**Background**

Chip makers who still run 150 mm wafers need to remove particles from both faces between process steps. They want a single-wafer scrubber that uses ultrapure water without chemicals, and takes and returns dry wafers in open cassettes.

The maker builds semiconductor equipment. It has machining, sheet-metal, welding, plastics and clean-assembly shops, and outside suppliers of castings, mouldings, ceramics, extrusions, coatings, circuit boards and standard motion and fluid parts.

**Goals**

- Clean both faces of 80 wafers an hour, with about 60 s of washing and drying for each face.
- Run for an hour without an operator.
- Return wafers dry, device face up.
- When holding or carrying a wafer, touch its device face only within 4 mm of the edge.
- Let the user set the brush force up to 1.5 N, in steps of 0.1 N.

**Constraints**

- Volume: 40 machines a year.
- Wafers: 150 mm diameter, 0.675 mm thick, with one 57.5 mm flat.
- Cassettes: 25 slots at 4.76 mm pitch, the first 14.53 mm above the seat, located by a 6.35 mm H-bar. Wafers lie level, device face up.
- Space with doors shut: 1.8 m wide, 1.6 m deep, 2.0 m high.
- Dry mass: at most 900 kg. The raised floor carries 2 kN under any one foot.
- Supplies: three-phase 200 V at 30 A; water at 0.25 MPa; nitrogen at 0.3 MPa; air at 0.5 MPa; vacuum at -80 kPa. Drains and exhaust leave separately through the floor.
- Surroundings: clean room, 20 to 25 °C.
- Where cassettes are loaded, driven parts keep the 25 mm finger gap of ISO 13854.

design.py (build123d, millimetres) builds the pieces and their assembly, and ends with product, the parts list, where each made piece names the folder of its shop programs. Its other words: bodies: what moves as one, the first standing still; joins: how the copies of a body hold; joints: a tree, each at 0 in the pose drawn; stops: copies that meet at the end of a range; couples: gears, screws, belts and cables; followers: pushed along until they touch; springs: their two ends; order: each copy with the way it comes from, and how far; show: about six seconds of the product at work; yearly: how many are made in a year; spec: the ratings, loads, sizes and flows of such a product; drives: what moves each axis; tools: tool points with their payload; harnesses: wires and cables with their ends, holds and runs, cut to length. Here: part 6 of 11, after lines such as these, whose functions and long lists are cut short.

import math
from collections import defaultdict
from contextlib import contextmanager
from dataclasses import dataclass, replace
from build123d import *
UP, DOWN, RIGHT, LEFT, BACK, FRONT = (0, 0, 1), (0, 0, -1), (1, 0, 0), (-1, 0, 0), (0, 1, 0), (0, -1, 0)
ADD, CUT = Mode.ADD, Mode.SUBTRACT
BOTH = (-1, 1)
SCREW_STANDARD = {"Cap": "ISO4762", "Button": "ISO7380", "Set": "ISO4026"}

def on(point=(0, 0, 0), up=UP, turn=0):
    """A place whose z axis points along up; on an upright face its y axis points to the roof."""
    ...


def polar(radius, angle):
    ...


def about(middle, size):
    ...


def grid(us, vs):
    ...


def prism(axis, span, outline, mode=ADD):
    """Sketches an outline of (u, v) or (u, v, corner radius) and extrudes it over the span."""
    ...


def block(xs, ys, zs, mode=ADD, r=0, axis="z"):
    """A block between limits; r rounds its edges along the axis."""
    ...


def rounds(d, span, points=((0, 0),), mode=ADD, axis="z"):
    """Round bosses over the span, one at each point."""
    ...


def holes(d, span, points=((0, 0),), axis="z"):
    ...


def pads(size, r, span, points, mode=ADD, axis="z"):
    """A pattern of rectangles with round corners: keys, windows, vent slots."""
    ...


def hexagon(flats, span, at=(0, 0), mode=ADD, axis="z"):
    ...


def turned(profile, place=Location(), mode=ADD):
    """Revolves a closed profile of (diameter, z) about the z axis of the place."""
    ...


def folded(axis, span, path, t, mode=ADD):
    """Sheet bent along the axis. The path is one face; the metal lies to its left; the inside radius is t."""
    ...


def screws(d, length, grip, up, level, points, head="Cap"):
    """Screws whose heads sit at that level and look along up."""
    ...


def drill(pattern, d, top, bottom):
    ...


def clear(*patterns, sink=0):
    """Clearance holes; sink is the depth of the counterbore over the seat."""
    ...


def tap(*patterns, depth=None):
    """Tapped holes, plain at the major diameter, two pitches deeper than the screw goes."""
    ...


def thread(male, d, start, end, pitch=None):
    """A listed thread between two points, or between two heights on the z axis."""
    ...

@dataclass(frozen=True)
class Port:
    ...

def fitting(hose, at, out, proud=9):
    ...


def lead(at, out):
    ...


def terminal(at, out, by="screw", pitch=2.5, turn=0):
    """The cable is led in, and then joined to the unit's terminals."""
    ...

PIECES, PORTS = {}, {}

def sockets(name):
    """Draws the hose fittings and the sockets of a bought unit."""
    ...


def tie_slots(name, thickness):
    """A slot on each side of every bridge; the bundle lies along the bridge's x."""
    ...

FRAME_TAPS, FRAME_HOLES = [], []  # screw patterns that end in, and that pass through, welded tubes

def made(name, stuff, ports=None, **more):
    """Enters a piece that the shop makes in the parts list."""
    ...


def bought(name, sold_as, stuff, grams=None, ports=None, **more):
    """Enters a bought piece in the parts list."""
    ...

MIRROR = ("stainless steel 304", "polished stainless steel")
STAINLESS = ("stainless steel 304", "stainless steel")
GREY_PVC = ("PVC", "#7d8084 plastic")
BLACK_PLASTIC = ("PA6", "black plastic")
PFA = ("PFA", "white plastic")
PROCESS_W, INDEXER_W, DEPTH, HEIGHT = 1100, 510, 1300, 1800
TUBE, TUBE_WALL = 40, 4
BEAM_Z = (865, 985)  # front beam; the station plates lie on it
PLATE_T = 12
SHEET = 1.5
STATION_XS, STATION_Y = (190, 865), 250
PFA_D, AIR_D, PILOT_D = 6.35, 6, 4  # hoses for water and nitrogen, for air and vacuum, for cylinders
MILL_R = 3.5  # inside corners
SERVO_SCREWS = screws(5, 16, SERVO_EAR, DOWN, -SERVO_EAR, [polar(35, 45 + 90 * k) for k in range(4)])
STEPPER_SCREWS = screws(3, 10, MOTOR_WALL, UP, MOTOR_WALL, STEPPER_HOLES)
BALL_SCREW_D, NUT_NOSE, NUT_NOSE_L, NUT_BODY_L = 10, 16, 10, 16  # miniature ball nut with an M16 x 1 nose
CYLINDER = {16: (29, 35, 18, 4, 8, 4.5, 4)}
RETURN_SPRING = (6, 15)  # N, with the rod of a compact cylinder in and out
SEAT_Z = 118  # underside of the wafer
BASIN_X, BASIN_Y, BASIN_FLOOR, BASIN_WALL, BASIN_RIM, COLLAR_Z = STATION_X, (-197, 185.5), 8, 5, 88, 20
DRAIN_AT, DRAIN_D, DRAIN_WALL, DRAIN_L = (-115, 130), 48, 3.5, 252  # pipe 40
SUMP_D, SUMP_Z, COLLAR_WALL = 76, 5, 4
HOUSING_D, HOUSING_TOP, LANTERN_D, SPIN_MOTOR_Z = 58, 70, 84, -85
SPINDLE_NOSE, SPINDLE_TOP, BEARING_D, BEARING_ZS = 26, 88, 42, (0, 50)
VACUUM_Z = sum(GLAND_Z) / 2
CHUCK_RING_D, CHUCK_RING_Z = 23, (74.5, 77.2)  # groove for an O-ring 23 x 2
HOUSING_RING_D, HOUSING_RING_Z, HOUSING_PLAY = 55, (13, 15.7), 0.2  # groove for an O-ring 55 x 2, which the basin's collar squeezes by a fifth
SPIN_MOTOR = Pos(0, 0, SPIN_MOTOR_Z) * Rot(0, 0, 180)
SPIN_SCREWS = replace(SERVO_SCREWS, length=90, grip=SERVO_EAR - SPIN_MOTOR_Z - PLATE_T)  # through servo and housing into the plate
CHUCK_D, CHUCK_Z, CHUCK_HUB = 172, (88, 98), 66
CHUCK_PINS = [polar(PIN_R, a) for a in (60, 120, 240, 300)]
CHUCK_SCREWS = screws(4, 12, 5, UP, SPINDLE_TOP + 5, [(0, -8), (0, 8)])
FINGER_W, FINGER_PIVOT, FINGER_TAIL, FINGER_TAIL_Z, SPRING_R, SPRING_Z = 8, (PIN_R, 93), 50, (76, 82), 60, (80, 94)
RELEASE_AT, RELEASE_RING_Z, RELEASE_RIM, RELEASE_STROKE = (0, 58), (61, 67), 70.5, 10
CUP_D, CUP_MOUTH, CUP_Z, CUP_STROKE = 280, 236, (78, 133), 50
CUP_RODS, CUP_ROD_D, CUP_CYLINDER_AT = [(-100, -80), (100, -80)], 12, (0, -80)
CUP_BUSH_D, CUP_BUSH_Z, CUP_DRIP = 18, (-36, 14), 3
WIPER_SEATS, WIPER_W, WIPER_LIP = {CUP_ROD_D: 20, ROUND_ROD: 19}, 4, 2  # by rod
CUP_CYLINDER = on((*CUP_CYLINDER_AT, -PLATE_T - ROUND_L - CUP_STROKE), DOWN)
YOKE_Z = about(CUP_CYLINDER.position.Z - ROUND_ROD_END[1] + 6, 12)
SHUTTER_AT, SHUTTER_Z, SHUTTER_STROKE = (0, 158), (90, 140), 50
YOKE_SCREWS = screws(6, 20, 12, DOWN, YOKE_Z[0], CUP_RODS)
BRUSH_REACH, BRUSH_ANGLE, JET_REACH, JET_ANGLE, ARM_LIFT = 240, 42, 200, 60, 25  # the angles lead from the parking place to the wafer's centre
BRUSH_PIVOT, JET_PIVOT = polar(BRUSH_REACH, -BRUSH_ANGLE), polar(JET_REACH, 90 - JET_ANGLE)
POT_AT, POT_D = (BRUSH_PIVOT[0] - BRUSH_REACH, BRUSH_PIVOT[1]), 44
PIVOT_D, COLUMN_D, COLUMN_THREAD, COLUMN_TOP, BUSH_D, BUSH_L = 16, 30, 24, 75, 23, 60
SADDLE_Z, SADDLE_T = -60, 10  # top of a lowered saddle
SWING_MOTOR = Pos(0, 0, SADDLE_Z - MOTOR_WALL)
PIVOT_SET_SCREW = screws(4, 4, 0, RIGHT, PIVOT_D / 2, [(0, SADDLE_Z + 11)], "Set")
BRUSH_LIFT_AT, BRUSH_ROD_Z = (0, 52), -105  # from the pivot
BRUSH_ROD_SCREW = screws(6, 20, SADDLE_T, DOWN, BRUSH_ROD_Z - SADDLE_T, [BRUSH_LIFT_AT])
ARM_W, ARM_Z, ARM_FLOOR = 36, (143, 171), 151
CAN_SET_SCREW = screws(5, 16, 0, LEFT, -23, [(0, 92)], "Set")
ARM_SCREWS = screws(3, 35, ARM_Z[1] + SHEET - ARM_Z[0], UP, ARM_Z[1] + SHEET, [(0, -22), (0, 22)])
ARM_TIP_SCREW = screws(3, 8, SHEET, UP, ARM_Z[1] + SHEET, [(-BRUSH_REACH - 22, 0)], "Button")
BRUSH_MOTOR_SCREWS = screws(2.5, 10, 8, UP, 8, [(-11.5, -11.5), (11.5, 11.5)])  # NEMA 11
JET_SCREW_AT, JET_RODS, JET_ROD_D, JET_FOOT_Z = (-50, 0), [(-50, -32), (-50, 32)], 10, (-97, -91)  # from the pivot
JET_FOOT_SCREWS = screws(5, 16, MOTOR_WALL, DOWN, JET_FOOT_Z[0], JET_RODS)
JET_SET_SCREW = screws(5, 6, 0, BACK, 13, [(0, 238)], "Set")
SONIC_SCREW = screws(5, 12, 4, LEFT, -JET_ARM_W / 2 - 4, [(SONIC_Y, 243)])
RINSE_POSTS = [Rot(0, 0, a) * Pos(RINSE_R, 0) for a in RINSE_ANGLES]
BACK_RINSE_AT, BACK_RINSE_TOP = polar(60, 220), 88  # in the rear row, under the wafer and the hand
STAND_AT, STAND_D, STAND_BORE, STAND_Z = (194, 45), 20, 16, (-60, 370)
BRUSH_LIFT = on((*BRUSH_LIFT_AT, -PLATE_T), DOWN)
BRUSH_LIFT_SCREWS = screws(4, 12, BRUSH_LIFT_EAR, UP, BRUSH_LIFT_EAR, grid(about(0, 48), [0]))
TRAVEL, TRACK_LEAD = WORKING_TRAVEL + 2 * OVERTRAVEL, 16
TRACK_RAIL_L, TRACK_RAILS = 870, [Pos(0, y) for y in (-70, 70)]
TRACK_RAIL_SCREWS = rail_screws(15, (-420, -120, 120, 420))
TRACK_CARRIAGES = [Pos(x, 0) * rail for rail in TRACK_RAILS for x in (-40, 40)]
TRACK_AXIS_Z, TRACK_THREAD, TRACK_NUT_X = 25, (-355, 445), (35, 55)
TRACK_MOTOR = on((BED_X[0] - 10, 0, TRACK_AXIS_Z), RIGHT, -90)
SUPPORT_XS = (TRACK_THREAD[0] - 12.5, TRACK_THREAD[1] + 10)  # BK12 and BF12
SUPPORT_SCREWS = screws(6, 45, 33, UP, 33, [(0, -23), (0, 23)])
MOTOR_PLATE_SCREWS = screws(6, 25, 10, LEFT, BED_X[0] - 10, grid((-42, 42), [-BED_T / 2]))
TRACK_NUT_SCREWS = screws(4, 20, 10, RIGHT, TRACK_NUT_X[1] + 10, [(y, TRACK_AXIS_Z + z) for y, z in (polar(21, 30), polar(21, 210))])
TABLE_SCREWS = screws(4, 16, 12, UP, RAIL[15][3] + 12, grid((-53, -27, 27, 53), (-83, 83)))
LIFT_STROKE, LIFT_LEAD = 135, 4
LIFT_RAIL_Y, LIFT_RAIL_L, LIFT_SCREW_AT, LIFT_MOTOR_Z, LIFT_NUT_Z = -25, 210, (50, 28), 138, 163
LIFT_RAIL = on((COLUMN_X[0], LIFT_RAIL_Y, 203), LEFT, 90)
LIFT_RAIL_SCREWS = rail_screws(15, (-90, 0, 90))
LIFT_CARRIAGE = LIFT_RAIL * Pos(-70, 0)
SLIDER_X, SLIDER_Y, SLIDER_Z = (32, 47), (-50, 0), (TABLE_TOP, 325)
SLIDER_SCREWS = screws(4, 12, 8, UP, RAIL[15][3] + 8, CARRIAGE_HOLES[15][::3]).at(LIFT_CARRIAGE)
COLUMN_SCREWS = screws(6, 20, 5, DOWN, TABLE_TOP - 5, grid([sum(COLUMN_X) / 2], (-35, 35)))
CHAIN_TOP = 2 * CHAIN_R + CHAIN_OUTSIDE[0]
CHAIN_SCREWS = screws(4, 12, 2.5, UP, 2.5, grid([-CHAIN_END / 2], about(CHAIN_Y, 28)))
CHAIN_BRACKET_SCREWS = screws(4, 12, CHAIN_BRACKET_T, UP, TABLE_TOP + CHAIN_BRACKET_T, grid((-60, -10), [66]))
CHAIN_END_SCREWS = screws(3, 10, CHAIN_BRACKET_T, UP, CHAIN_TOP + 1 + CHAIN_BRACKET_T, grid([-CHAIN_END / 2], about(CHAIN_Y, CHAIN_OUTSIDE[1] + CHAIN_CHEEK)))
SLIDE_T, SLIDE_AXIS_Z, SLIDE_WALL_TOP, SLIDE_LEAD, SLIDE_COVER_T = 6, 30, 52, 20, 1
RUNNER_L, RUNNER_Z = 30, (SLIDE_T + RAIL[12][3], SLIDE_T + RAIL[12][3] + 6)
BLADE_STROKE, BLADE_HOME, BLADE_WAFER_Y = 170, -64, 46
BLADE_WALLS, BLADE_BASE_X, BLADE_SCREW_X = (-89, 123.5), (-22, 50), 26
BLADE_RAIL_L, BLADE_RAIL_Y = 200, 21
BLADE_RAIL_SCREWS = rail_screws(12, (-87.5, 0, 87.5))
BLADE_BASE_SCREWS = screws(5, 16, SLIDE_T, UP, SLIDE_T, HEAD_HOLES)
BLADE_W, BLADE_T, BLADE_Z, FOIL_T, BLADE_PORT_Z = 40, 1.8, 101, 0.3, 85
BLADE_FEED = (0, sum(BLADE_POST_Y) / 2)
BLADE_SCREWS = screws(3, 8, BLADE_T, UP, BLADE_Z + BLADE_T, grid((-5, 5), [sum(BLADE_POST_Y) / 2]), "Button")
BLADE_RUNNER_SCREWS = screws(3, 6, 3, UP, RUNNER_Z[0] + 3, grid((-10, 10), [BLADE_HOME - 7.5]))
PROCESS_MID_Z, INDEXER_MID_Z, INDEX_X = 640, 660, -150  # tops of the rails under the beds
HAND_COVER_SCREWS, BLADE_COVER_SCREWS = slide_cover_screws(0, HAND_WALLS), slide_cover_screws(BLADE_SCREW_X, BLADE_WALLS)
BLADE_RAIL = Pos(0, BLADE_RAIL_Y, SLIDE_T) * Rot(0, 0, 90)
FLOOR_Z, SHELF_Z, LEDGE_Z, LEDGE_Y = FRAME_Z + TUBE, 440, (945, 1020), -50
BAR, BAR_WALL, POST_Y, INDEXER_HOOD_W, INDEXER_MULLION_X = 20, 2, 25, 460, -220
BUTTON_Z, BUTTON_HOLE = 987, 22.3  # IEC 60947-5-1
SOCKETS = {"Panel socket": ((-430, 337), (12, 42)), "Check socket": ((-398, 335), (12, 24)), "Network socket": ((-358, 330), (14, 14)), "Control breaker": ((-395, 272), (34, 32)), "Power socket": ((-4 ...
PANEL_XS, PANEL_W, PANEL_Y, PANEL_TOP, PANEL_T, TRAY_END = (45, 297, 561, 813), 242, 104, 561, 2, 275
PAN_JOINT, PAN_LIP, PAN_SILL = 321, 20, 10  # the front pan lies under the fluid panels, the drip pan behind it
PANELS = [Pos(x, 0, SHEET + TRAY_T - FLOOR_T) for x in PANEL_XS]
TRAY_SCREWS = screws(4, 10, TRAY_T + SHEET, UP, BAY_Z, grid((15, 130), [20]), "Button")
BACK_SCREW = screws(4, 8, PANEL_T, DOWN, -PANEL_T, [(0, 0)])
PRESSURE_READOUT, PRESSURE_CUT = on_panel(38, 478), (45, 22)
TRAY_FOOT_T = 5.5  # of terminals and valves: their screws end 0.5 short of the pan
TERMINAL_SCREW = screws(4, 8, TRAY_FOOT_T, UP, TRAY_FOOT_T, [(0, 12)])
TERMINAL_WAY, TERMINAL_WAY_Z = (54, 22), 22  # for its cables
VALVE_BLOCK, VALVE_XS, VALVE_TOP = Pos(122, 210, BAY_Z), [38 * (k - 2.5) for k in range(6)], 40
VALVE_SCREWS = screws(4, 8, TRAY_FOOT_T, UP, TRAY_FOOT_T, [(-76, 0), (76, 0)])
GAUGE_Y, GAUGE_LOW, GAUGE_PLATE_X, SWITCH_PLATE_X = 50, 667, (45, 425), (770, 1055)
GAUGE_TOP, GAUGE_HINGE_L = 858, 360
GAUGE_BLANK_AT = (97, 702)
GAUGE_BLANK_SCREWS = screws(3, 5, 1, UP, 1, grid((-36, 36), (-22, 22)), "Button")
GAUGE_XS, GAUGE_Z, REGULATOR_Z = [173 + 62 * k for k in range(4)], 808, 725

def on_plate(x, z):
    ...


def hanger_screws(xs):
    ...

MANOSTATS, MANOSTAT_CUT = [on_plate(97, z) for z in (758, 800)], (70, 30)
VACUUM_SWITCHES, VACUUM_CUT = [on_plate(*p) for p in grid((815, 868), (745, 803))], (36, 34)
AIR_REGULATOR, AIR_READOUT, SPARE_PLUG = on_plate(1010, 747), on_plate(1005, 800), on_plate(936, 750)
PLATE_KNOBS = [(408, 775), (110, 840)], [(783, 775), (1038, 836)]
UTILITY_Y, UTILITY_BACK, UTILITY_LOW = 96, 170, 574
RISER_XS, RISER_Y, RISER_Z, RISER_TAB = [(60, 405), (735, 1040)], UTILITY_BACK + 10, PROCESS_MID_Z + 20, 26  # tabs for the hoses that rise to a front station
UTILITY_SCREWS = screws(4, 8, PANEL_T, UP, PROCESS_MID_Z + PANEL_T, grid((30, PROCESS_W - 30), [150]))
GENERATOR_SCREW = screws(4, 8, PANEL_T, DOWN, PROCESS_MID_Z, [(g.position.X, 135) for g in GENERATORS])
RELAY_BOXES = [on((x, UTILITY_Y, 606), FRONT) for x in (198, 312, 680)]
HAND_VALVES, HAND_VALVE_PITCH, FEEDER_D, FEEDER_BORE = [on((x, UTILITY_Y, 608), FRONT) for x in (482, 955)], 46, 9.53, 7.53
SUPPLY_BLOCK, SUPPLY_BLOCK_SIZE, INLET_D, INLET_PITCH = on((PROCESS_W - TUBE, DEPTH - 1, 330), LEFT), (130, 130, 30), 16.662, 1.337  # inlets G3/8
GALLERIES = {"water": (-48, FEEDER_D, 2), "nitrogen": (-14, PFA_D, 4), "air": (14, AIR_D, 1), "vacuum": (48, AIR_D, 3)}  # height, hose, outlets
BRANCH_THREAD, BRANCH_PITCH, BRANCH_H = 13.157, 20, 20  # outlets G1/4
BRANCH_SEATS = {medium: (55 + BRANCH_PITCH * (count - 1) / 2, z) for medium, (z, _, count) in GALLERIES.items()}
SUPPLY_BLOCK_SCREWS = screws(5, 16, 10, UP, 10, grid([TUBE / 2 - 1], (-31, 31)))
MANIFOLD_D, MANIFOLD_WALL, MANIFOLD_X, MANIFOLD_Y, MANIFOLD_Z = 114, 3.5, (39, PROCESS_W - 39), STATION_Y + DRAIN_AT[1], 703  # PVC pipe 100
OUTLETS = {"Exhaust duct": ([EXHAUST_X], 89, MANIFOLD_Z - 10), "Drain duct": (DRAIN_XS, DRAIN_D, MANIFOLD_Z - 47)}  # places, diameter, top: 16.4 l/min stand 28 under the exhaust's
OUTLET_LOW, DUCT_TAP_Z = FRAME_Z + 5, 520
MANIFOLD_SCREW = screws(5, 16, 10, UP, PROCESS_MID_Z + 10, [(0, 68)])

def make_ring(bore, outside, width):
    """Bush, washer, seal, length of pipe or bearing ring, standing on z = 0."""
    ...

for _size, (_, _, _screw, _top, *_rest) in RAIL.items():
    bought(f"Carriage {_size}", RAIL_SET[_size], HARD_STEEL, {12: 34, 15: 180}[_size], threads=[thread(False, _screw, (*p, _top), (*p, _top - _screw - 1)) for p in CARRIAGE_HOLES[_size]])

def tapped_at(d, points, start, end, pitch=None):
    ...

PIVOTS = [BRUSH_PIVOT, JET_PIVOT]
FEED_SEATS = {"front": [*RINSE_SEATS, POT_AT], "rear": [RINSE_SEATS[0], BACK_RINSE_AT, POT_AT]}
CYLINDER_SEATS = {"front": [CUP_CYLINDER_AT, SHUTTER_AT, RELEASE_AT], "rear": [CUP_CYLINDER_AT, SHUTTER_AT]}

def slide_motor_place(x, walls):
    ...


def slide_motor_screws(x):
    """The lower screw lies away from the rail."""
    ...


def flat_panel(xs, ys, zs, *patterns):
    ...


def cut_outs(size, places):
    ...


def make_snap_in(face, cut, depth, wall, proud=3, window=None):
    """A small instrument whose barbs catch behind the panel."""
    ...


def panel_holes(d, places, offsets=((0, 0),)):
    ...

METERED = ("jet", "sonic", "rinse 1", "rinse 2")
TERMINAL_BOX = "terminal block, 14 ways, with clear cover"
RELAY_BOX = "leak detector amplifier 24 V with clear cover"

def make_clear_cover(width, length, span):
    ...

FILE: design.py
def make_panel_terminal_cover():
    top = 66
    with BuildPart() as lid:
        add(make_clear_cover(62, 72, (0, top)))
        drill(TERMINAL_SCREW, 8, top - TRAY_FOOT_T, 0)
        block(about(0, TERMINAL_WAY[0]), (30, 40), about(TERMINAL_WAY_Z, TERMINAL_WAY[1]), CUT)
    return lid.part


bought("Panel terminal cover", TERMINAL_BOX, ("PC", "clear"))


@bought("Leak amplifier", RELAY_BOX, ("PC", "clear #4a4a4a plastic"), ports={"cable": terminal((-20, 0, 0), DOWN), "sensor": terminal((20, 0, 0), DOWN)}, threads=BACK_SCREW.threads(8))
def make_leak_amplifier():
    with BuildPart() as unit:
        block((-52, 52), (-28, 28), (0, 8))
        block((-34, 34), (-21, 21), (8, 48), r=2)
        pads((14, 1.5), 0, (8, 16), grid((-43, 43), range(-24, 25, 12)))  # terminal barriers and screws
        rounds(7, (8, 11), grid((-43, 43), range(-18, 19, 12)))
        add(make_clear_cover(104, 56, (0, 56)))
        tap(BACK_SCREW, depth=8)
    return unit.part


@bought("Leak sensor", "point leak sensor 30, self-adhesive", BLACK_PLASTIC, 12, {"cable": lead((0, 0, 12), UP)})
def make_leak_sensor():
    with BuildPart() as sensor:
        turned([(0, 0), (30, 0), (30, 8), (10, 12), (0, 12)])
    return sensor.part


@bought("Hand valve", "twin PFA stop valve with wing handles and a common inlet", ("PP", "white plastic"),
        ports={"in": fitting(FEEDER_D, (-HAND_VALVE_PITCH / 2, 0, 0), DOWN)} | {f"out {k}": fitting(PFA_D, (42, y, 11), RIGHT) for k, y in ((1, -7), (2, 7))}, threads=BACK_SCREW.threads(8))
def make_hand_valve():
    with BuildPart() as valve:
        block((-42, 42), (-17, 17), (0, 20), r=3)
        for s in BOTH:
            stem = Pos(s * HAND_VALVE_PITCH / 2, 0, 20) * Rot(0, 0, 45 * s)
            turned([(0, 0), (28, 0), (28, 4), (16, 6), (16, 16), (0, 16)], stem)
            with Locations(stem * Pos(0, 0, 15)):
                Box(40, 8, 12)
        sockets("Hand valve")
        tap(BACK_SCREW, depth=8)
    return valve.part


WATER_VALVE_PORTS = {use: fitting(PFA_D, (x, -22, VALVE_TOP), UP) for use, x in zip(("gas", "pot", *METERED), VALVE_XS)} | {
    name: fitting(d, (x, 22, VALVE_TOP), UP) for (name, d), x in zip((("pressure", PILOT_D), ("nitrogen", PFA_D), ("air", AIR_D), ("air on", AIR_D), ("water", PFA_D)), VALVE_XS)} | {
    "pilots": Port("M12 8", (VALVE_XS[-1], 22, VALVE_TOP), UP)}


@bought("Water valves", "manifold of six air-operated PFA diaphragm valves, normally closed, with solenoid pilots 24 V", ("PP", "white plastic"), 950, WATER_VALVE_PORTS)
def make_water_valves():
    with BuildPart() as valves:
        block((-112, 112), (-30, 30), (0, VALVE_TOP))
        rounds(26, (VALVE_TOP, VALVE_TOP + 36), grid(VALVE_XS, [0]))
        sockets("Water valves")
        clear(VALVE_SCREWS, sink=VALVE_TOP)
    return valves.part


for _medium, (_, _hose, _count) in GALLERIES.items():
    _kind, _stuff = ("PFA branch fitting with flare nuts", PFA) if _medium == "water" else ("swivelling push-in branch fitting", ("PP", "white plastic"))
    bought(f"{_medium.title()} branch", f"{_kind}, G1/4 with face seal, {_count} x {_hose} tube", _stuff, 12 + 9 * _count,
           {f"out {k + 1}": fitting(_hose, (BRANCH_PITCH * (k - (_count - 1) / 2), 0, BRANCH_H), UP) for k in range(_count)}, threads=[thread(True, BRANCH_THREAD, 0, -8, INLET_PITCH)])

def make_branch(medium):
    length = BRANCH_PITCH * GALLERIES[medium][2] - 4
    with BuildPart() as branch:
        rounds(BRANCH_THREAD, (-8, 0))
        hexagon(17, (0, 6))
        block(about(0, length), (-8, 8), (6, BRANCH_H), r=4)
        sockets(f"{medium.title()} branch")
        holes(7, (-8, 13))
        holes(8, about(0, length - 6), [(0, 13)], "x")
        holes(5, (13, BRANCH_H + 2), [port.at[:2] for port in PORTS[f"{medium.title()} branch"].values()])
    return branch.part


@made("Supply block", GREY_PVC, threads=[*[thread(False, INLET_D, *[(x, z, SUPPLY_BLOCK_SIZE[2] / 2) for x in (0, 14)], INLET_PITCH) for z, *_ in GALLERIES.values()],
                                         *tapped_at(BRANCH_THREAD, BRANCH_SEATS.values(), SUPPLY_BLOCK_SIZE[2], SUPPLY_BLOCK_SIZE[2] - 10, INLET_PITCH)])
def make_supply_block():
    """The plant's lines screw into it through the rear cover; each gallery has a tapped outlet for its branch fitting."""
    length, height, thickness = SUPPLY_BLOCK_SIZE
    with BuildPart() as manifold:
        block((0, length), about(0, height), (0, thickness))
        for x, z in BRANCH_SEATS.values():
            holes(INLET_D, (0, 18), [(z, thickness / 2)], "x")
            holes(12, (0, x + 10), [(z, thickness / 2)], "x")
            holes(BRANCH_THREAD, (thickness / 2, thickness), [(x, z)])
        clear(SUPPLY_BLOCK_SCREWS, sink=thickness)
    return manifold.part


def hung_plate(xs, back, low):
    folded("x", xs, [(back, low), (back, BEAM_Z[0]), (5, BEAM_Z[0])], PANEL_T)
    clear(hanger_screws(xs))


@made("Gauge frame", MIRROR)
def make_gauge_frame():
    (left, right), back, low = GAUGE_PLATE_X, GAUGE_Y + 2 * PANEL_T, GAUGE_LOW - 22
    with BuildPart() as frame:
        hung_plate(GAUGE_PLATE_X, back, low)
        block((left + 10, right - 10), (GAUGE_Y, back), (GAUGE_LOW + 6, GAUGE_TOP - 10), CUT, r=3, axis="y")
        for x in GAUGE_PLATE_X:
            block(about(x, 10), (GAUGE_Y, back), (low, GAUGE_LOW), CUT)
        folded("z", (low, GAUGE_LOW - 2), [(right, back - 22), (right, back), (left, back), (left, back - 22)], PANEL_T)  # the open plate lies on these ears
    return frame.part


GAUGE_PLATE_HINGE = f"stainless friction piano hinge {GAUGE_HINGE_L} long, 3 N m, weldable"
bought("Gauge hinge leaf", GAUGE_PLATE_HINGE, STAINLESS)
bought("Gauge hinge flap", GAUGE_PLATE_HINGE, STAINLESS)


def make_gauge_hinge(flap):
    """Along z; the flap lies toward +y on the plate's face, the cranked leaf on the frame."""
    whole, inner = about(0, GAUGE_HINGE_L), about(0, GAUGE_HINGE_L - 40)
    with BuildPart() as leaf:
        if flap:
            rounds(4, inner)
            block((0, 1), (0, 10), inner)
            holes(1.9, whole)
        else:
            rounds(1.8, whole)
            block((2, 3), (-17, -3), whole)
            for span in ((whole[0], inner[0] - 0.1), (inner[1] + 0.1, whole[1])):
                rounds(4, span)
                block((0, 3), (-4, 0), span)
    return leaf.part


@made("Gauge blank", MIRROR)
def make_gauge_blank():
    return flat_panel((-42, 42), (-27.5, 27.5), (0, 1), GAUGE_BLANK_SCREWS)


@made("Gauge plate", MIRROR)
def make_gauge_plate():
    with BuildPart() as plate:
        block(GAUGE_PLATE_X, (GAUGE_Y, GAUGE_Y + PANEL_T), (GAUGE_LOW, GAUGE_TOP), r=2, axis="y")
        panel_holes(8, [on_plate(*p) for p in PLATE_KNOBS[0]])
        tap(GAUGE_BLANK_SCREWS.at(on_plate(*GAUGE_BLANK_AT)))
        panel_holes(BUTTON_HOLE, [on_plate(x, GAUGE_Z) for x in GAUGE_XS])
        panel_holes(30.5, [on_plate(x, REGULATOR_Z) for x in GAUGE_XS])
        cut_outs(MANOSTAT_CUT, MANOSTATS)
    return plate.part


@made("Switch plate", MIRROR)
def make_switch_plate():
    with BuildPart() as plate:
        hung_plate(SWITCH_PLATE_X, GAUGE_Y + PANEL_T, GAUGE_LOW)
        panel_holes(30.5, [AIR_REGULATOR])
        panel_holes(8, [SPARE_PLUG, *[on_plate(*p) for p in PLATE_KNOBS[1]]])
        cut_outs(VACUUM_CUT, VACUUM_SWITCHES)
        cut_outs(PRESSURE_CUT, [AIR_READOUT])
    return plate.part


PANEL_GAUGE = "panel pressure gauge 50, 0 to 0.4 MPa, back entry"


@bought("Gauge case", PANEL_GAUGE, ("stainless steel 304", "chrome"), 90, {"hose": fitting(PILOT_D, (0, 0, -22), DOWN, 0)}, threads=[thread(True, 22, 0, -12, 1)])
def make_gauge_case():
    with BuildPart() as case:
        turned([(4, -22), (13, -22), (13, -12), (22, -12), (22, 0), (50, 0), (50, 18), (53, 18), (53, 25), (51, 27), (46, 27), (46, 22), (47, 22), (47, 21), (44, 21), (44, 2), (4, 2)])
    return case.part


@bought("Gauge dial", PANEL_GAUGE, ("aluminium", "white paint"))
def make_gauge_dial():
    with BuildPart() as dial:
        rounds(47, (21, 22))
        with Locations((0, 0, 22)):
            with PolarLocations(20, 9, -45, 270, endpoint=True):
                Box(4, 0.6, 0.6, mode=CUT)
            with PolarLocations(21, 41, -45, 270, endpoint=True):
                Box(2, 0.4, 0.6, mode=CUT)
        prism("z", (22.5, 23.5), [polar(18, 225), polar(7, 30), polar(7, 60)])  # hand
        rounds(5, (22, 24))
    return dial.part


for _name, _hose in (("Gas regulator", PFA_D), ("Air regulator", AIR_D)):
    bought(_name, f"panel pressure regulator 0.05 to 0.7 MPa, fittings for {_hose} tube", BLACK_PLASTIC, 160,
           {"in": fitting(_hose, (-9, -20, -22), FRONT), "out": fitting(_hose, (9, -20, -22), FRONT), "gauge": fitting(PILOT_D, (0, 11, -42), DOWN)}, threads=[thread(True, 30, -PANEL_T, 10, 1.5)])


def make_gas_regulator(name):
    with BuildPart() as regulator:
        block((-20, 20), (-20, 20), (-42, -PANEL_T), r=4)
        turned([(0, -PANEL_T), (30, -PANEL_T), (30, 10), (28, 10), (28, 38), (25, 41), (10, 41), (10, 39), (0, 39)])
        holes(2, (16, 41), [polar(14.3, 30 * k) for k in range(12)])
        rounds(7, (39, 41))  # the knob's screw
        for size in ((4.5, 1), (1, 4.5)):
            pads(size, 0, (39.5, 41), [(0, 0)], CUT)
        sockets(name)
    return regulator.part


bought("Regulator nut", "panel nut M30 x 1.5", ("brass", "nickel"), threads=[thread(False, 30, 0, 5, 1.5)])


@made("Utility shelf", MIRROR)
def make_utility_shelf():
    y = UTILITY_Y + PANEL_T
    with BuildPart() as shelf:
        folded("x", (TUBE + 5, PROCESS_W - TUBE - 5), [(y, UTILITY_LOW), (y, PROCESS_MID_Z), (UTILITY_BACK, PROCESS_MID_Z)], PANEL_T)
        block((BAR + 2, PROCESS_W - BAR - 2), (120, UTILITY_BACK), (PROCESS_MID_Z, PROCESS_MID_Z + PANEL_T))
        for left, right in (RISER_XS[0], *zip(RISER_XS[1], RISER_XS[1])):  # a long upstand behind the gauge plate, and two tabs
            folded("x", (left - RISER_TAB / 2, right + RISER_TAB / 2), [(UTILITY_BACK, PROCESS_MID_Z), (RISER_Y, PROCESS_MID_Z), (RISER_Y, RISER_Z + 10)], PANEL_T)
        tie_slots("Utility shelf", PANEL_T)
        panel_holes(16, HAND_VALVES, [(-HAND_VALVE_PITCH / 2, 0)])
        panel_holes(10, RELAY_BOXES, [(-20, 0), (20, 0)])
        clear(UTILITY_SCREWS, GENERATOR_SCREW, BACK_SCREW.at(*RELAY_BOXES, *HAND_VALVES))
    return shelf.part


GENERATOR_HOLES = screws(4, 8, PANEL_T, DOWN, -PANEL_T, [(0, -40), (0, 40)])
GENERATOR_PLUGS = {name: terminal((-80, -25, z), LEFT, "solder", 2) for name, z in (("supply", 35), ("control", 62), ("rear", 89), ("front", 116))}


@bought("Ultrasonic generator", "ultrasonic generator, two channels, 1.5 MHz, 24 V 80 W", ("steel", "#a9a352 paint"), 1600, GENERATOR_PLUGS, threads=GENERATOR_HOLES.threads(8))
def make_ultrasonic_generator():
    with BuildPart() as box:
        block((-38, 38), (-70, 70), (0, 140), r=2)
        for plug in GENERATOR_PLUGS.values():
            turned([(0, 0), (16, 0), (16, 6), (20, 6), (20, 14), (16, 14), (16, 36), (10, 42), (0, 42)], plug.foot * Pos(0, 0, -42))
            _, y, z = plug.foot.position
            pads((24, 24), 3, (-40, -38), [(y, z)], axis="x")  # the socket's flange and its screws
            rounds(4, (-41.5, -40), grid(about(y, 18), about(z, 18)), axis="x")
            pads((20, 7), 2, (-79, -75), [(y, z)], axis="x")  # cable clamp
        tap(GENERATOR_HOLES, depth=8)
    return box.part


def pan_sheet(xs, ys, front_lip):
    """A floor with four lips; the corners, and ducts and screws in their holes, are sealed with silicone."""
    for axis, (start, end), (near, far), lip in (("x", xs, ys, front_lip), ("y", ys, xs, PAN_LIP)):
        folded(axis, (start + 2 * SHEET, end - 2 * SHEET), [(near, FLOOR_Z + lip), (near, FLOOR_Z), (far, FLOOR_Z), (far, FLOOR_Z + PAN_LIP)], SHEET)


@made("Front pan", STAINLESS)
def make_front_pan():
    """The fluid panels stand in it, under the hand valves; it holds 2 litres, and its leak sensor shuts the water valves."""
    with BuildPart() as pan:
        pan_sheet((TUBE + 1, PROCESS_W - TUBE - 1), (1, PAN_JOINT - 1), PAN_SILL)
        clear(TRAY_SCREWS.at(*PANELS))
    return pan.part


@made("Drip pan", STAINLESS)
def make_drip_pan():
    """It lies on the frame's rails, and the six ducts that pass through it keep it in place."""
    with BuildPart() as pan:
        pan_sheet((6, PROCESS_W - 6), (PAN_JOINT + 1, DEPTH - TUBE - 2), PAN_LIP)
        for xs, d, _ in OUTLETS.values():
            holes(d + 1, (FLOOR_Z, FLOOR_Z + SHEET), [p for x in xs for p in ((x, MANIFOLD_Y), (PROCESS_W - x, DEPTH - MANIFOLD_Y))])
    return pan.part


@made("Manifold", GREY_PVC)
def make_manifold():
    with BuildPart() as pipe:
        rounds(MANIFOLD_D, MANIFOLD_X, axis="x")
        holes(MANIFOLD_D - 2 * MANIFOLD_WALL, MANIFOLD_X, axis="x")
        holes(DRAIN_D + 0.5, (0, MANIFOLD_D), [(x + DRAIN_AT[0], 0) for x in STATION_XS])
        for xs, d, _ in OUTLETS.values():
            holes(d, (-MANIFOLD_D, 0), grid(xs, [0]))
    return pipe.part


@made("Manifold end", GREY_PVC)
def make_manifold_end():
    half = [(76, PROCESS_MID_Z), (76, PROCESS_MID_Z + 10), (60, PROCESS_MID_Z + 10, MILL_R), (60, MANIFOLD_Z + 60, 30)]
    with BuildPart() as end:
        prism("x", (-9, 9), half + [(-y, *rest) for y, *rest in half[::-1]])
        rounds(MANIFOLD_D - 2 * MANIFOLD_WALL - 0.6, (9, 11), [(0, MANIFOLD_Z)], axis="x")  # spigot: it centres the pipe for welding
        clear(MANIFOLD_SCREW)
    return end.part


DUCT_TAP = screws(5, 5, 0, LEFT, -OUTLETS["Exhaust duct"][1] / 2, [(0, DUCT_TAP_Z - OUTLET_LOW)])  # for the manostat's hose


@made("Exhaust duct", GREY_PVC, threads=DUCT_TAP.threads(MANIFOLD_WALL))
@made("Drain duct", GREY_PVC)
def make_duct(name):
    _, d, top = OUTLETS[name]
    with BuildPart() as duct:
        add(make_ring(d - 2 * MANIFOLD_WALL, d, top - OUTLET_LOW))
        if name == "Exhaust duct":
            tap(DUCT_TAP)
        else:
            holes(MANIFOLD_D - 2 * MANIFOLD_WALL, about(0, MANIFOLD_D), [(0, MANIFOLD_Z - OUTLET_LOW)], "x")  # coped flush with the manifold's bore, which so runs dry
    return duct.part


def make_socket(name):
    """A square cut-out takes a round socket with its cap, the others a capped D-sub or the rocker."""
    width, height = SOCKETS[name][1]
    with BuildPart() as socket:
        add(make_snap_in((width + 4, height + 4), (width, height), 25, SHEET, 2))
        if width == height:
            turned([(0, 2), (width - 3, 2), (width - 3, 6), (width + 1, 6), (width + 1, 15), (width - 2, 15), (width - 2, 24), (width - 5, 27), (0, 27)])
        elif name == "Control breaker":
            prism("y", (-8, 8), [(-11, 2), (11, 2), (11, 9), (0, 5), (-11, 4)])
        else:
            block(about(0, width), about(0, height), (2, 10), r=3)
    return socket.part


# ======================================== Assembly steps ========================================

PLACES, BODIES = defaultdict(list), defaultdict(list, frame=[])
COPIES = defaultdict(list)  # by module and piece
ORDER, JOINS, JOINTS, STOPS, COUPLES, FOLLOWERS, SPRINGS, DRIVES, TOOLS = ([] for _ in range(9))
BENCHES = [ORDER]  # the order, and the groups that are being built aside


class Fitter:
    """Puts copies in place, step by step, in the coordinates of one module; its label goes before the names of its bodies and joints."""

    def __init__(self, label="", datum=Location(), body="frame"):
        self.label, self.datum, self.body = label, datum, body

    def name(self, word):
        return f"{self.label} {word}".strip()

    def within(self, place):
        return Fitter(self.label, self.datum * place, self.body)

    def moving(self, word):
        return Fitter(self.label, self.datum, self.name(word))

    def point(self, p):
        return [round(c, 4) for c in (self.datum * Pos(*p)).position]

    def way(self, v):
        return [round(c, 6) for c in (self.datum * Pos(*v)).position - self.datum.position]

    def copy(self, piece, place=Location()):
        PLACES[piece].append(self.datum * place)
        BODIES[self.body].append(f"{piece}-{len(PLACES[piece])}")
        COPIES[self.label, piece].append(BODIES[self.body][-1])
        return BODIES[self.body][-1]

    def step(self, copies, way=UP, travel=60, **how):
        if BENCHES[-1] and not how:
            how = {"from": self.way(way), "travel": travel}
        BENCHES[-1].append({"put": list(copies), **how})
        return copies

    def put(self, piece, place=Location(), way=UP, travel=60, join=None):
        """One copy in one step; join is (how, the copies that it is joined to)."""
        return self.put_all(piece, [place], way, travel, join)[0]

    def put_all(self, piece, places, way=UP, travel=60, join=None):
        copies = self.step([self.copy(piece, place) for place in places], way, travel)
        if join:
            JOINS.extend([copy, other, join[0]] for copy in copies for other in join[1:])
        return copies

    def screw(self, pattern, singly=False, sunk=0):
        if singly:
            return [self.screw(replace(pattern, seats=(seat,)), sunk=sunk)[0] for seat in pattern.seats]
        size = f"M{pattern.d}x{pattern.length}"
        piece, sold_as = f"{pattern.head} screw {size}", f"{SCREW_STANDARD[pattern.head]} {size}"
        bought(piece, sold_as, STAINLESS)
        return self.put_all(piece, pattern.seats, tuple(pattern.seats[0].z_axis.direction), pattern.length + 2 + sunk)

    def mount(self, pattern, **how):
        """Screws that go into the tubes of a frame, which are tapped for them."""
        FRAME_TAPS.append(pattern.at(self.datum))
        return self.screw(pattern, **how)

    def unit(self, pieces, place=Location(), way=UP, travel=60):
        """The pieces of one bought unit."""
        return self.step([self.copy(piece, place) for piece in pieces], way, travel)

    @contextmanager
    def group(self, word, way=UP, travel=300, path=None):
        """What is put inside is built aside, and comes in as one."""
        BENCHES.append([])
        yield
        steps = BENCHES.pop()
        BENCHES[-1].append({"group": self.name(word), "steps": steps})
        first = not any("put" in s for s in BENCHES[-1])
        how = {} if first else {"path": [self.way(move) for move in path]} if path else {"from": self.way(way), "travel": travel}
        BENCHES[-1].append({"put": ["@" + self.name(word)], **how})

    def joint(self, kind, carrier, at, axis, span=None, **more):
        """This fitter's body moves on the carrier's; the joint takes the body's name."""
        JOINTS.append({"name": self.body, "type": kind, "on": carrier.body, "moves": self.body, "at": self.point(at), "axis": self.way(axis), **({"range": list(span)} if span else {}), **more})

    def driven(self, by, rated, peak, speed, brake=False):
        DRIVES.append({"joint": self.body, "by": list(by[:2]), "rated": rated, "peak": peak, "speed": speed, "brake": brake})

    def motor(self, name, rotor, place, pattern=STEPPER_SCREWS, *with_it):
        """Fits a motor from behind its flange; the shaft belongs to the rotor's body."""
        parts = self.step([self.copy(f"{name} case", place), rotor.copy(f"{name} shaft", place), *with_it], tuple(-place.z_axis.direction), 60)
        self.screw(pattern.at(place))
        return parts

    def ball_screw(self, name, slide, place, nut_at, pitch, *rating, pattern=STEPPER_SCREWS):
        """Fits a ball screw stepper whose nut moves the slide along the motor's axis."""
        rotor = Fitter(self.label, self.datum, slide.body + " screw")
        parts = self.motor(name, rotor, place, pattern, slide.copy(f"{name} nut", place * Pos(0, 0, nut_at)))
        rotor.within(place).joint("hinge", self, (0, 0, 0), UP)
        COUPLES.append({"follows": rotor.body, "drive": slide.body, "ratio": -360 / pitch, "between": parts[1:], "unit": True})
        slide.driven(parts, *rating)

    def cylinder(self, bore, stroke, slide, place, out, way, speed):
        """Fits a compact cylinder by its rear face's place, with the rod so far out; its spring draws the slide in, and air at 0.5 MPa pushes it out."""
        dead, stand_out = (CYLINDER[bore][k] for k in (1, 5))
        name = f"Cylinder {bore}x{stroke}"
        parts = self.step([self.copy(f"{name} body", place), slide.copy(f"{name} rod", place * Pos(0, 0, dead + stroke + stand_out + out))], way, 80)
        slide.driven(parts, RETURN_SPRING[0], int(0.5 * math.pi / 4 * bore**2) - RETURN_SPRING[1], speed)

    def round_cylinder(self, name, slide, place, out, speed):
        """Screws a round cylinder into the plate from below; it pulls 86 N at 0.5 MPa."""
        slide.driven(self.step([self.copy(f"{name} body", place), slide.copy(f"{name} rod", place * Pos(0, 0, out))], DOWN, 100), 86, 86, speed)

    def bearing(self, number, rotor, place, way, housing):
        """Presses a bearing into the housing, and gives its inner ring."""
        outer, inner = self.step([self.copy(f"Bearing {number} outer", place), rotor.copy(f"Bearing {number} inner", place)], way)
        JOINS.append([outer, housing, "press"])
        return inner


def placed(part, piece):
    return [place * part for place in PLACES[piece]]


def fit_spindle(fit, vacuum):
    spin = fit.moving("spin")
    with fit.group("spindle", DOWN, 120):
        housing = fit.put("Spindle housing")
        rings = [fit.bearing(number, spin, Pos(0, 0, z), way, housing) for number, z, way in zip((6004, 6905), BEARING_ZS, (DOWN, UP))]
        spindle = spin.put("Spindle", travel=110, join=("press", *rings))
        fit.put("Spindle seal", Pos(0, 0, HOUSING_TOP - 7), join=("press", housing))
        spin.put("Spindle nut", Pos(0, 0, BEARING_ZS[0] - 8), DOWN, 80)
        if vacuum:
            fit.put("Rotary gland", way=DOWN, travel=80, join=("press", housing))
            fit.put("Hose fitting", on((-LANTERN_D / 2, 0, VACUUM_Z), LEFT), LEFT)
            spin.step([spin.copy("Chuck seal", Pos(0, 0, sum(CHUCK_RING_Z) / 2))], UP, 20)
        hubs = spin.put("Spindle coupling", SPIN_MOTOR, DOWN, join=("clamp", spindle))
    servo = fit.motor("Spin servo", spin, SPIN_MOTOR, SPIN_SCREWS)
    JOINS.append([hubs, servo[1], "clamp"])
    spin.joint("hinge", fit, (0, 0, 0), UP)
    spin.driven(servo, 1.27, 3.8, 24000)
    return spin


def fit_swing_drive(lift, swing, tool):
    """Saddle, gear motor and pivot shaft of one arm."""
    saddle = lift.put(f"{tool} saddle")
    swing.driven(lift.motor("Gear motor", swing, SWING_MOTOR), 3.5, 8, 60)
    swing.put(f"{tool} pivot shaft")
    swing.screw(PIVOT_SET_SCREW)
    return saddle


def fit_brush_lift(fit):
    """It is screwed on from below, and can be changed with the basin in place."""
    base = fit.within(Pos(*BRUSH_PIVOT))
    lift = base.moving("brush lift")
    parts = base.step([base.copy("Brush lift case", BRUSH_LIFT), lift.copy("Brush lift rod", Pos(*BRUSH_LIFT_AT, BRUSH_ROD_Z))], DOWN, 80)
    lift.driven(parts, 115, 150, 25)
    base.screw(BRUSH_LIFT_SCREWS.at(BRUSH_LIFT))


def fit_arm_drives(fit):
    """Everything of both arms that hangs under the plate, except the brush lift; gives the fitters of the two arms."""
    for pivot in PIVOTS:
        column = fit.put("Pivot column", Pos(*pivot))
        fit.put("Pivot bush", Pos(*pivot, COLUMN_TOP - BUSH_L), travel=BUSH_L + 10, join=("press", column))

    base = fit.within(Pos(*BRUSH_PIVOT))
    lift, brush = base.moving("brush lift"), base.moving("brush swing")
    with base.group("brush drive", DOWN, 230):
        fit_swing_drive(lift, brush, "Brush")
    lift.screw(BRUSH_ROD_SCREW)
    lift.joint("slide", fit, (*BRUSH_LIFT_AT, SADDLE_Z), UP, (0, ARM_LIFT))
    brush.joint("hinge", lift, (0, 0, SADDLE_Z), DOWN, (0, BRUSH_ANGLE + 3), after={lift.body: ARM_LIFT})

    base = fit.within(Pos(*JET_PIVOT))
    lift, raised = base.moving("jet lift"), Pos(0, 0, ARM_LIFT)
    jet = base.moving("jet swing").within(raised)
    with base.group("jet drive", DOWN, 400):
        saddle = fit_swing_drive(lift.within(raised), jet, "Jet")
        lift.put("Jet bush", raised * Pos(*JET_RODS[1], SADDLE_Z - SADDLE_T), join=("press", saddle))
    base.put_all("Jet guide rod", [Pos(*p) for p in JET_RODS], DOWN)
    with base.group("jet lift motor", DOWN, 100):
        base.put("Jet foot plate")
        base.ball_screw("Jet lift motor", lift, Pos(*JET_SCREW_AT, JET_FOOT_Z[0]), SADDLE_Z + ARM_LIFT - SADDLE_T - JET_FOOT_Z[0], 2, 300, 600, 25)
    base.screw(JET_FOOT_SCREWS)
    lift.joint("slide", fit, (*JET_RODS[1], SADDLE_Z), UP, (-ARM_LIFT, 0))
    jet.joint("hinge", lift, (0, 0, SADDLE_Z), DOWN, (0, JET_ANGLE + 5))
    return brush, jet


def fit_brush_arm(arm):
    brush, rotor = arm.moving("brush spin"), arm.moving("brush motor")
    tip = Pos(-BRUSH_REACH, 0)
    with arm.group("brush head", UP, 100):
        body = arm.put("Brush arm")
        ring = arm.bearing("30-5", brush, tip * Pos(0, 0, ARM_Z[0] + 1), UP, body)
        spindle = brush.put("Brush spindle", tip, DOWN, join=("press", ring))
        brush.put("Sponge brush", tip, DOWN)
        stepper = arm.motor("Brush motor", rotor, Pos(0, 0, ARM_Z[0]), BRUSH_MOTOR_SCREWS)
        pulleys = [stepper[1], brush.put("Brush pulley", tip * Pos(0, 0, ARM_FLOOR), join=("clamp", spindle))]
        belt = arm.step([arm.copy("Brush belt", tip * Pos(0, 0, ARM_FLOOR + 7.5))], in_place="wound")[0]
        arm.put("Brush motor can", way=DOWN)
        arm.put("Brush arm cover")
        arm.screw(ARM_SCREWS)
        arm.screw(ARM_TIP_SCREW)
    arm.screw(CAN_SET_SCREW)
    brush.joint("hinge", arm, (-BRUSH_REACH, 0, ARM_FLOOR), UP)
    rotor.joint("hinge", arm, (0, 0, ARM_Z[0]), UP)
    COUPLES.append({"follows": rotor.body, "drive": brush.body, "between": pulleys, "belt": belt})
    brush.driven(stepper, 0.03, 0.06, 1200)


def fit_edge_chuck(spin, ring):
    with spin.group("chuck", UP, 100):
        chuck = spin.put("Edge chuck")
        spin.put_all("Chuck pin", [Pos(*p, CHUCK_Z[1]) for p in CHUCK_PINS])
        for k in (1, 2):
            side = spin.within(Rot(0, 0, 180 * k))
            finger = side.moving(f"finger {k}")
            spring = side.put("Finger spring", Pos(SPRING_R, 0, SPRING_Z[0]), DOWN)
            lever = finger.put("Chuck finger", way=DOWN)
            side.put("Finger pin", on((FINGER_PIVOT[0], -12, FINGER_PIVOT[1]), BACK), FRONT, join=("press", chuck))
            finger.joint("hinge", spin, (FINGER_PIVOT[0], 0, FINGER_PIVOT[1]), BACK, (0, 12))
            SPRINGS.append({"copy": spring, "from": [spin.body, side.point((SPRING_R, 0, SPRING_Z[1]))], "to": [finger.body, side.point((SPRING_R, 0, SPRING_Z[0]))]})
            FOLLOWERS.append({"joint": finger.body, "between": [lever, ring], "toward": -1})
    return chuck


def fit_station(fit, edge_grip):
    """The front row grips the wafer's edge to clean its back; the rear row holds its back by vacuum."""
    cup, shutter, release = fit.moving("cup"), fit.moving("shutter"), fit.moving("release")
    row = "front" if edge_grip else "rear"
    with fit.group("unit", UP, 900):
        plate = fit.put("Station plate" if edge_grip else "Rear station plate")
        fit.put_all("Cup bush", [Pos(*p, CUP_BUSH_Z[0]) for p in CUP_RODS], join=("press", plate))
        spin = fit_spindle(fit, vacuum=not edge_grip)
        fit.put("Housing seal", Pos(0, 0, sum(HOUSING_RING_Z) / 2), travel=80)
        fit_brush_lift(fit)
        with fit.group("basin", UP, 550):
            floor = fit.put("Basin floor" if edge_grip else "Rear basin floor")
            fit.put("Basin drain", Pos(*DRAIN_AT, SUMP_Z - DRAIN_L), DOWN, join=("weld", floor))
            fit.put("Tube stand", Pos(*STAND_AT, STAND_Z[0]), travel=90, join=("weld", floor))
            fit.put("Cup shroud", Rot(0, 0, math.degrees(math.atan2(DRAIN_AT[1], DRAIN_AT[0]))), join=("weld", floor))
            fit.put("Basin wall", join=("weld", floor))
            fit.put_all("Cup wiper", [Pos(*p, COLLAR_Z - WIPER_W) for p in CUP_RODS], join=("press", floor))
        brush, jet = fit_arm_drives(fit)
        fit.put("Brush pot", Pos(*POT_AT))
        fit.round_cylinder("Cup cylinder", cup, CUP_CYLINDER, 0, 100)
        fit.round_cylinder("Shutter cylinder", shutter, Pos(*SHUTTER_AT, -PLATE_T), SHUTTER_STROKE, 150)
        if edge_grip:
            fit.round_cylinder("Release cylinder", release, Pos(*RELEASE_AT, -PLATE_T), 0, 50)
        fit.put_all("Cylinder wiper", [Pos(*p, COLLAR_Z - WIPER_W) for p in CYLINDER_SEATS[row][1:]], travel=100, join=("press", floor))
        shutter.put("Shutter")
        if edge_grip:
            ring = release.put("Release ring")
            release.joint("slide", fit, (*RELEASE_AT, -PLATE_T), UP, (0, RELEASE_STROKE))
            chuck = fit_edge_chuck(spin, ring)
        else:
            chuck = spin.put("Vacuum chuck")
        spin.screw(CHUCK_SCREWS)
        fit_brush_arm(brush)
        with fit.group("cup and rods"):
            cup.put("Splash cup")
            cup.put_all("Cup rod", [Pos(*p) for p in CUP_RODS], DOWN)
        cup.put("Cup yoke", way=DOWN)
        cup.screw(YOKE_SCREWS)
        fit.put_all("Rinse nozzle", RINSE_POSTS if edge_grip else RINSE_POSTS[:1])
        if not edge_grip:
            fit.put("Back rinse nozzle", Pos(*BACK_RINSE_AT))
        fit.put_all("Feed connector", [Pos(*p) for p in FEED_SEATS[row]], DOWN, 22)
        with jet.group("jet head"):
            jet.put("Jet arm")
            jet.put("Jet nozzle", Pos(0, -JET_REACH), travel=130)
            jet.put("Jet connector", Pos(0, -JET_REACH))
            jet.put("Ultrasonic nozzle", way=LEFT)
            jet.screw(SONIC_SCREW)
        jet.screw(JET_SET_SCREW)
        with fit.group("booth", UP, 700):
            back = fit.put("Booth")
            fit.put("Booth side", way=LEFT, join=("weld", back))
    cup.joint("slide", fit, (*CUP_CYLINDER_AT, YOKE_Z[1]), UP, (-CUP_STROKE, 0))
    shutter.joint("slide", fit, (*SHUTTER_AT, -PLATE_T), UP, (-SHUTTER_STROKE, 0))
    TOOLS.append({"on": chuck, "at": fit.point((0, 0, SEAT_Z)), "payload_kg": 0.03})


def fit_rail(fit, slide, name, size, place, pattern, carriages):
    """A single carriage is slid between the first two screws while they go in."""
    _, *blocks = fit.step([fit.copy(name, place), *[slide.copy(f"Carriage {size}", c) for c in carriages]], tuple(place.z_axis.direction))
    fit.screw(pattern.at(place))
    if len(blocks) == 1:
        first, second = (seat.position for seat in pattern.at(place).seats[:2])
        BENCHES[-1][-1]["aside"] = {blocks[0]: [a - b for a, b in zip(fit.point((first + second) / 2), slide.point(carriages[0].position))]}

def fit_track(fit, raised, fit_head):
    """Bed, travel and lift of one robot; fit_head builds what the lift carries."""
    table, screw, lift = fit.moving("travel"), fit.moving("travel screw"), fit.moving("lift")
    slider = lift.within(Pos(0, 0, raised))
    with fit.group("robot", UP, 700):
        fit.put("Track bed")
        for k, rail in enumerate(TRACK_RAILS):
            fit_rail(fit, table, "Track rail", 15, rail, TRACK_RAIL_SCREWS, TRACK_CARRIAGES[2 * k : 2 * k + 2])
        with fit.group("column"):
            table.put("Lift column")
            fit_rail(table, slider, "Lift rail", 15, LIFT_RAIL, LIFT_RAIL_SCREWS, [LIFT_CARRIAGE])
            slider.put("Lift slider", way=LEFT)
            slider.screw(SLIDER_SCREWS)
            table.ball_screw("Lift motor", lift, Pos(*LIFT_SCREW_AT, LIFT_MOTOR_Z), LIFT_NUT_Z + raised - LIFT_MOTOR_Z, LIFT_LEAD, 350, 750, 80, True)
            table.put("Track table", way=DOWN)
            table.screw(COLUMN_SCREWS)
            pair = table.step([screw.copy("Track screw"), table.copy("Track nut")], RIGHT, 520)
            table.screw(TRACK_NUT_SCREWS)
            fit.put("Track fixed support", Pos(SUPPORT_XS[0], 0), LEFT, 80)
            fit.put("Track free support", Pos(SUPPORT_XS[1], 0), RIGHT)
        table.screw(TABLE_SCREWS)
        fit.screw(SUPPORT_SCREWS.at(*[Pos(x, 0) for x in SUPPORT_XS]))
        hubs = screw.put("Track coupling", TRACK_MOTOR, LEFT, join=("clamp", pair[0]))
        fit.put("Track motor plate", way=LEFT)
        fit.screw(MOTOR_PLATE_SCREWS)
        servo = fit.motor("Track servo", screw, TRACK_MOTOR, SERVO_SCREWS)
        JOINS.append([hubs, servo[1], "clamp"])
        fit.put("Cable chain")
        fit.screw(CHAIN_SCREWS, sunk=CHAIN_TOP)
        with fit.group("chain end", UP, 60):
            table.put("Chain bracket")
            table.put("Chain end", way=DOWN)
            table.screw(CHAIN_END_SCREWS)
        table.screw(CHAIN_BRACKET_SCREWS)
        fit_head(slider.within(Pos(0, 0, SLIDER_Z[1])))
    table.joint("slide", fit, (0, 0, TRACK_AXIS_Z), RIGHT, about(0, TRAVEL))
    screw.joint("hinge", fit, (SUPPORT_XS[0], 0, TRACK_AXIS_Z), RIGHT)
    lift.joint("slide", table, (*LIFT_SCREW_AT, LIFT_NUT_Z), UP, (-raised, LIFT_STROKE - raised))
    COUPLES.append({"follows": screw.body, "drive": table.body, "ratio": -360 / TRACK_LEAD, "between": pair, "unit": True})
    table.driven(servo, 220, 660, 700)


def fit_reach(fit, slide, base, name, x, walls, home, stroke, **more):
    """Ball screw stepper and tip bush of one hand or blade."""
    fit.ball_screw(name, slide, slide_motor_place(x, walls), home + RUNNER_L / 2 - NUT_NOSE_L - walls[0], SLIDE_LEAD, 30, 70, 400, pattern=slide_motor_screws(x))
    fit.put("Screw tip bush", on((x, walls[1], SLIDE_AXIS_Z), BACK), BACK, join=("press", base))
    slide.joint("slide", fit, (x, home, SLIDE_AXIS_Z), BACK, (0, stroke), **more)


def fit_index_head(fit):
    slide = fit.moving("blade")
    base = fit.put("Blade slide base")
    fit.screw(BLADE_BASE_SCREWS)
    fit_rail(fit, slide, "Blade rail", 12, BLADE_RAIL, BLADE_RAIL_SCREWS, [BLADE_RAIL * Pos(BLADE_HOME - BLADE_RAIL_Y, 0)])
    slide.put("Blade runner")
    slide.screw(BLADE_RUNNER_SCREWS)
    fit_reach(fit, slide, base, "Blade motor", BLADE_SCREW_X, BLADE_WALLS, BLADE_HOME, BLADE_STROKE)
    fit.put("Blade slide cover", travel=110)
    fit.screw(BLADE_COVER_SCREWS)
    slide.put("Blade elbow", on((-9, BLADE_FEED[1], BLADE_PORT_Z), LEFT), LEFT)
    with slide.group("blade and foil"):
        blade = slide.put("Index blade", Pos(0, 0, BLADE_Z))
        slide.put("Blade foil", Pos(0, 0, BLADE_Z), DOWN, join=("glue", blade))
    slide.screw(BLADE_SCREWS)
    TOOLS.append({"on": blade, "at": fit.point((0, BLADE_WAFER_Y, BLADE_Z + BLADE_T)), "payload_kg": 0.03})
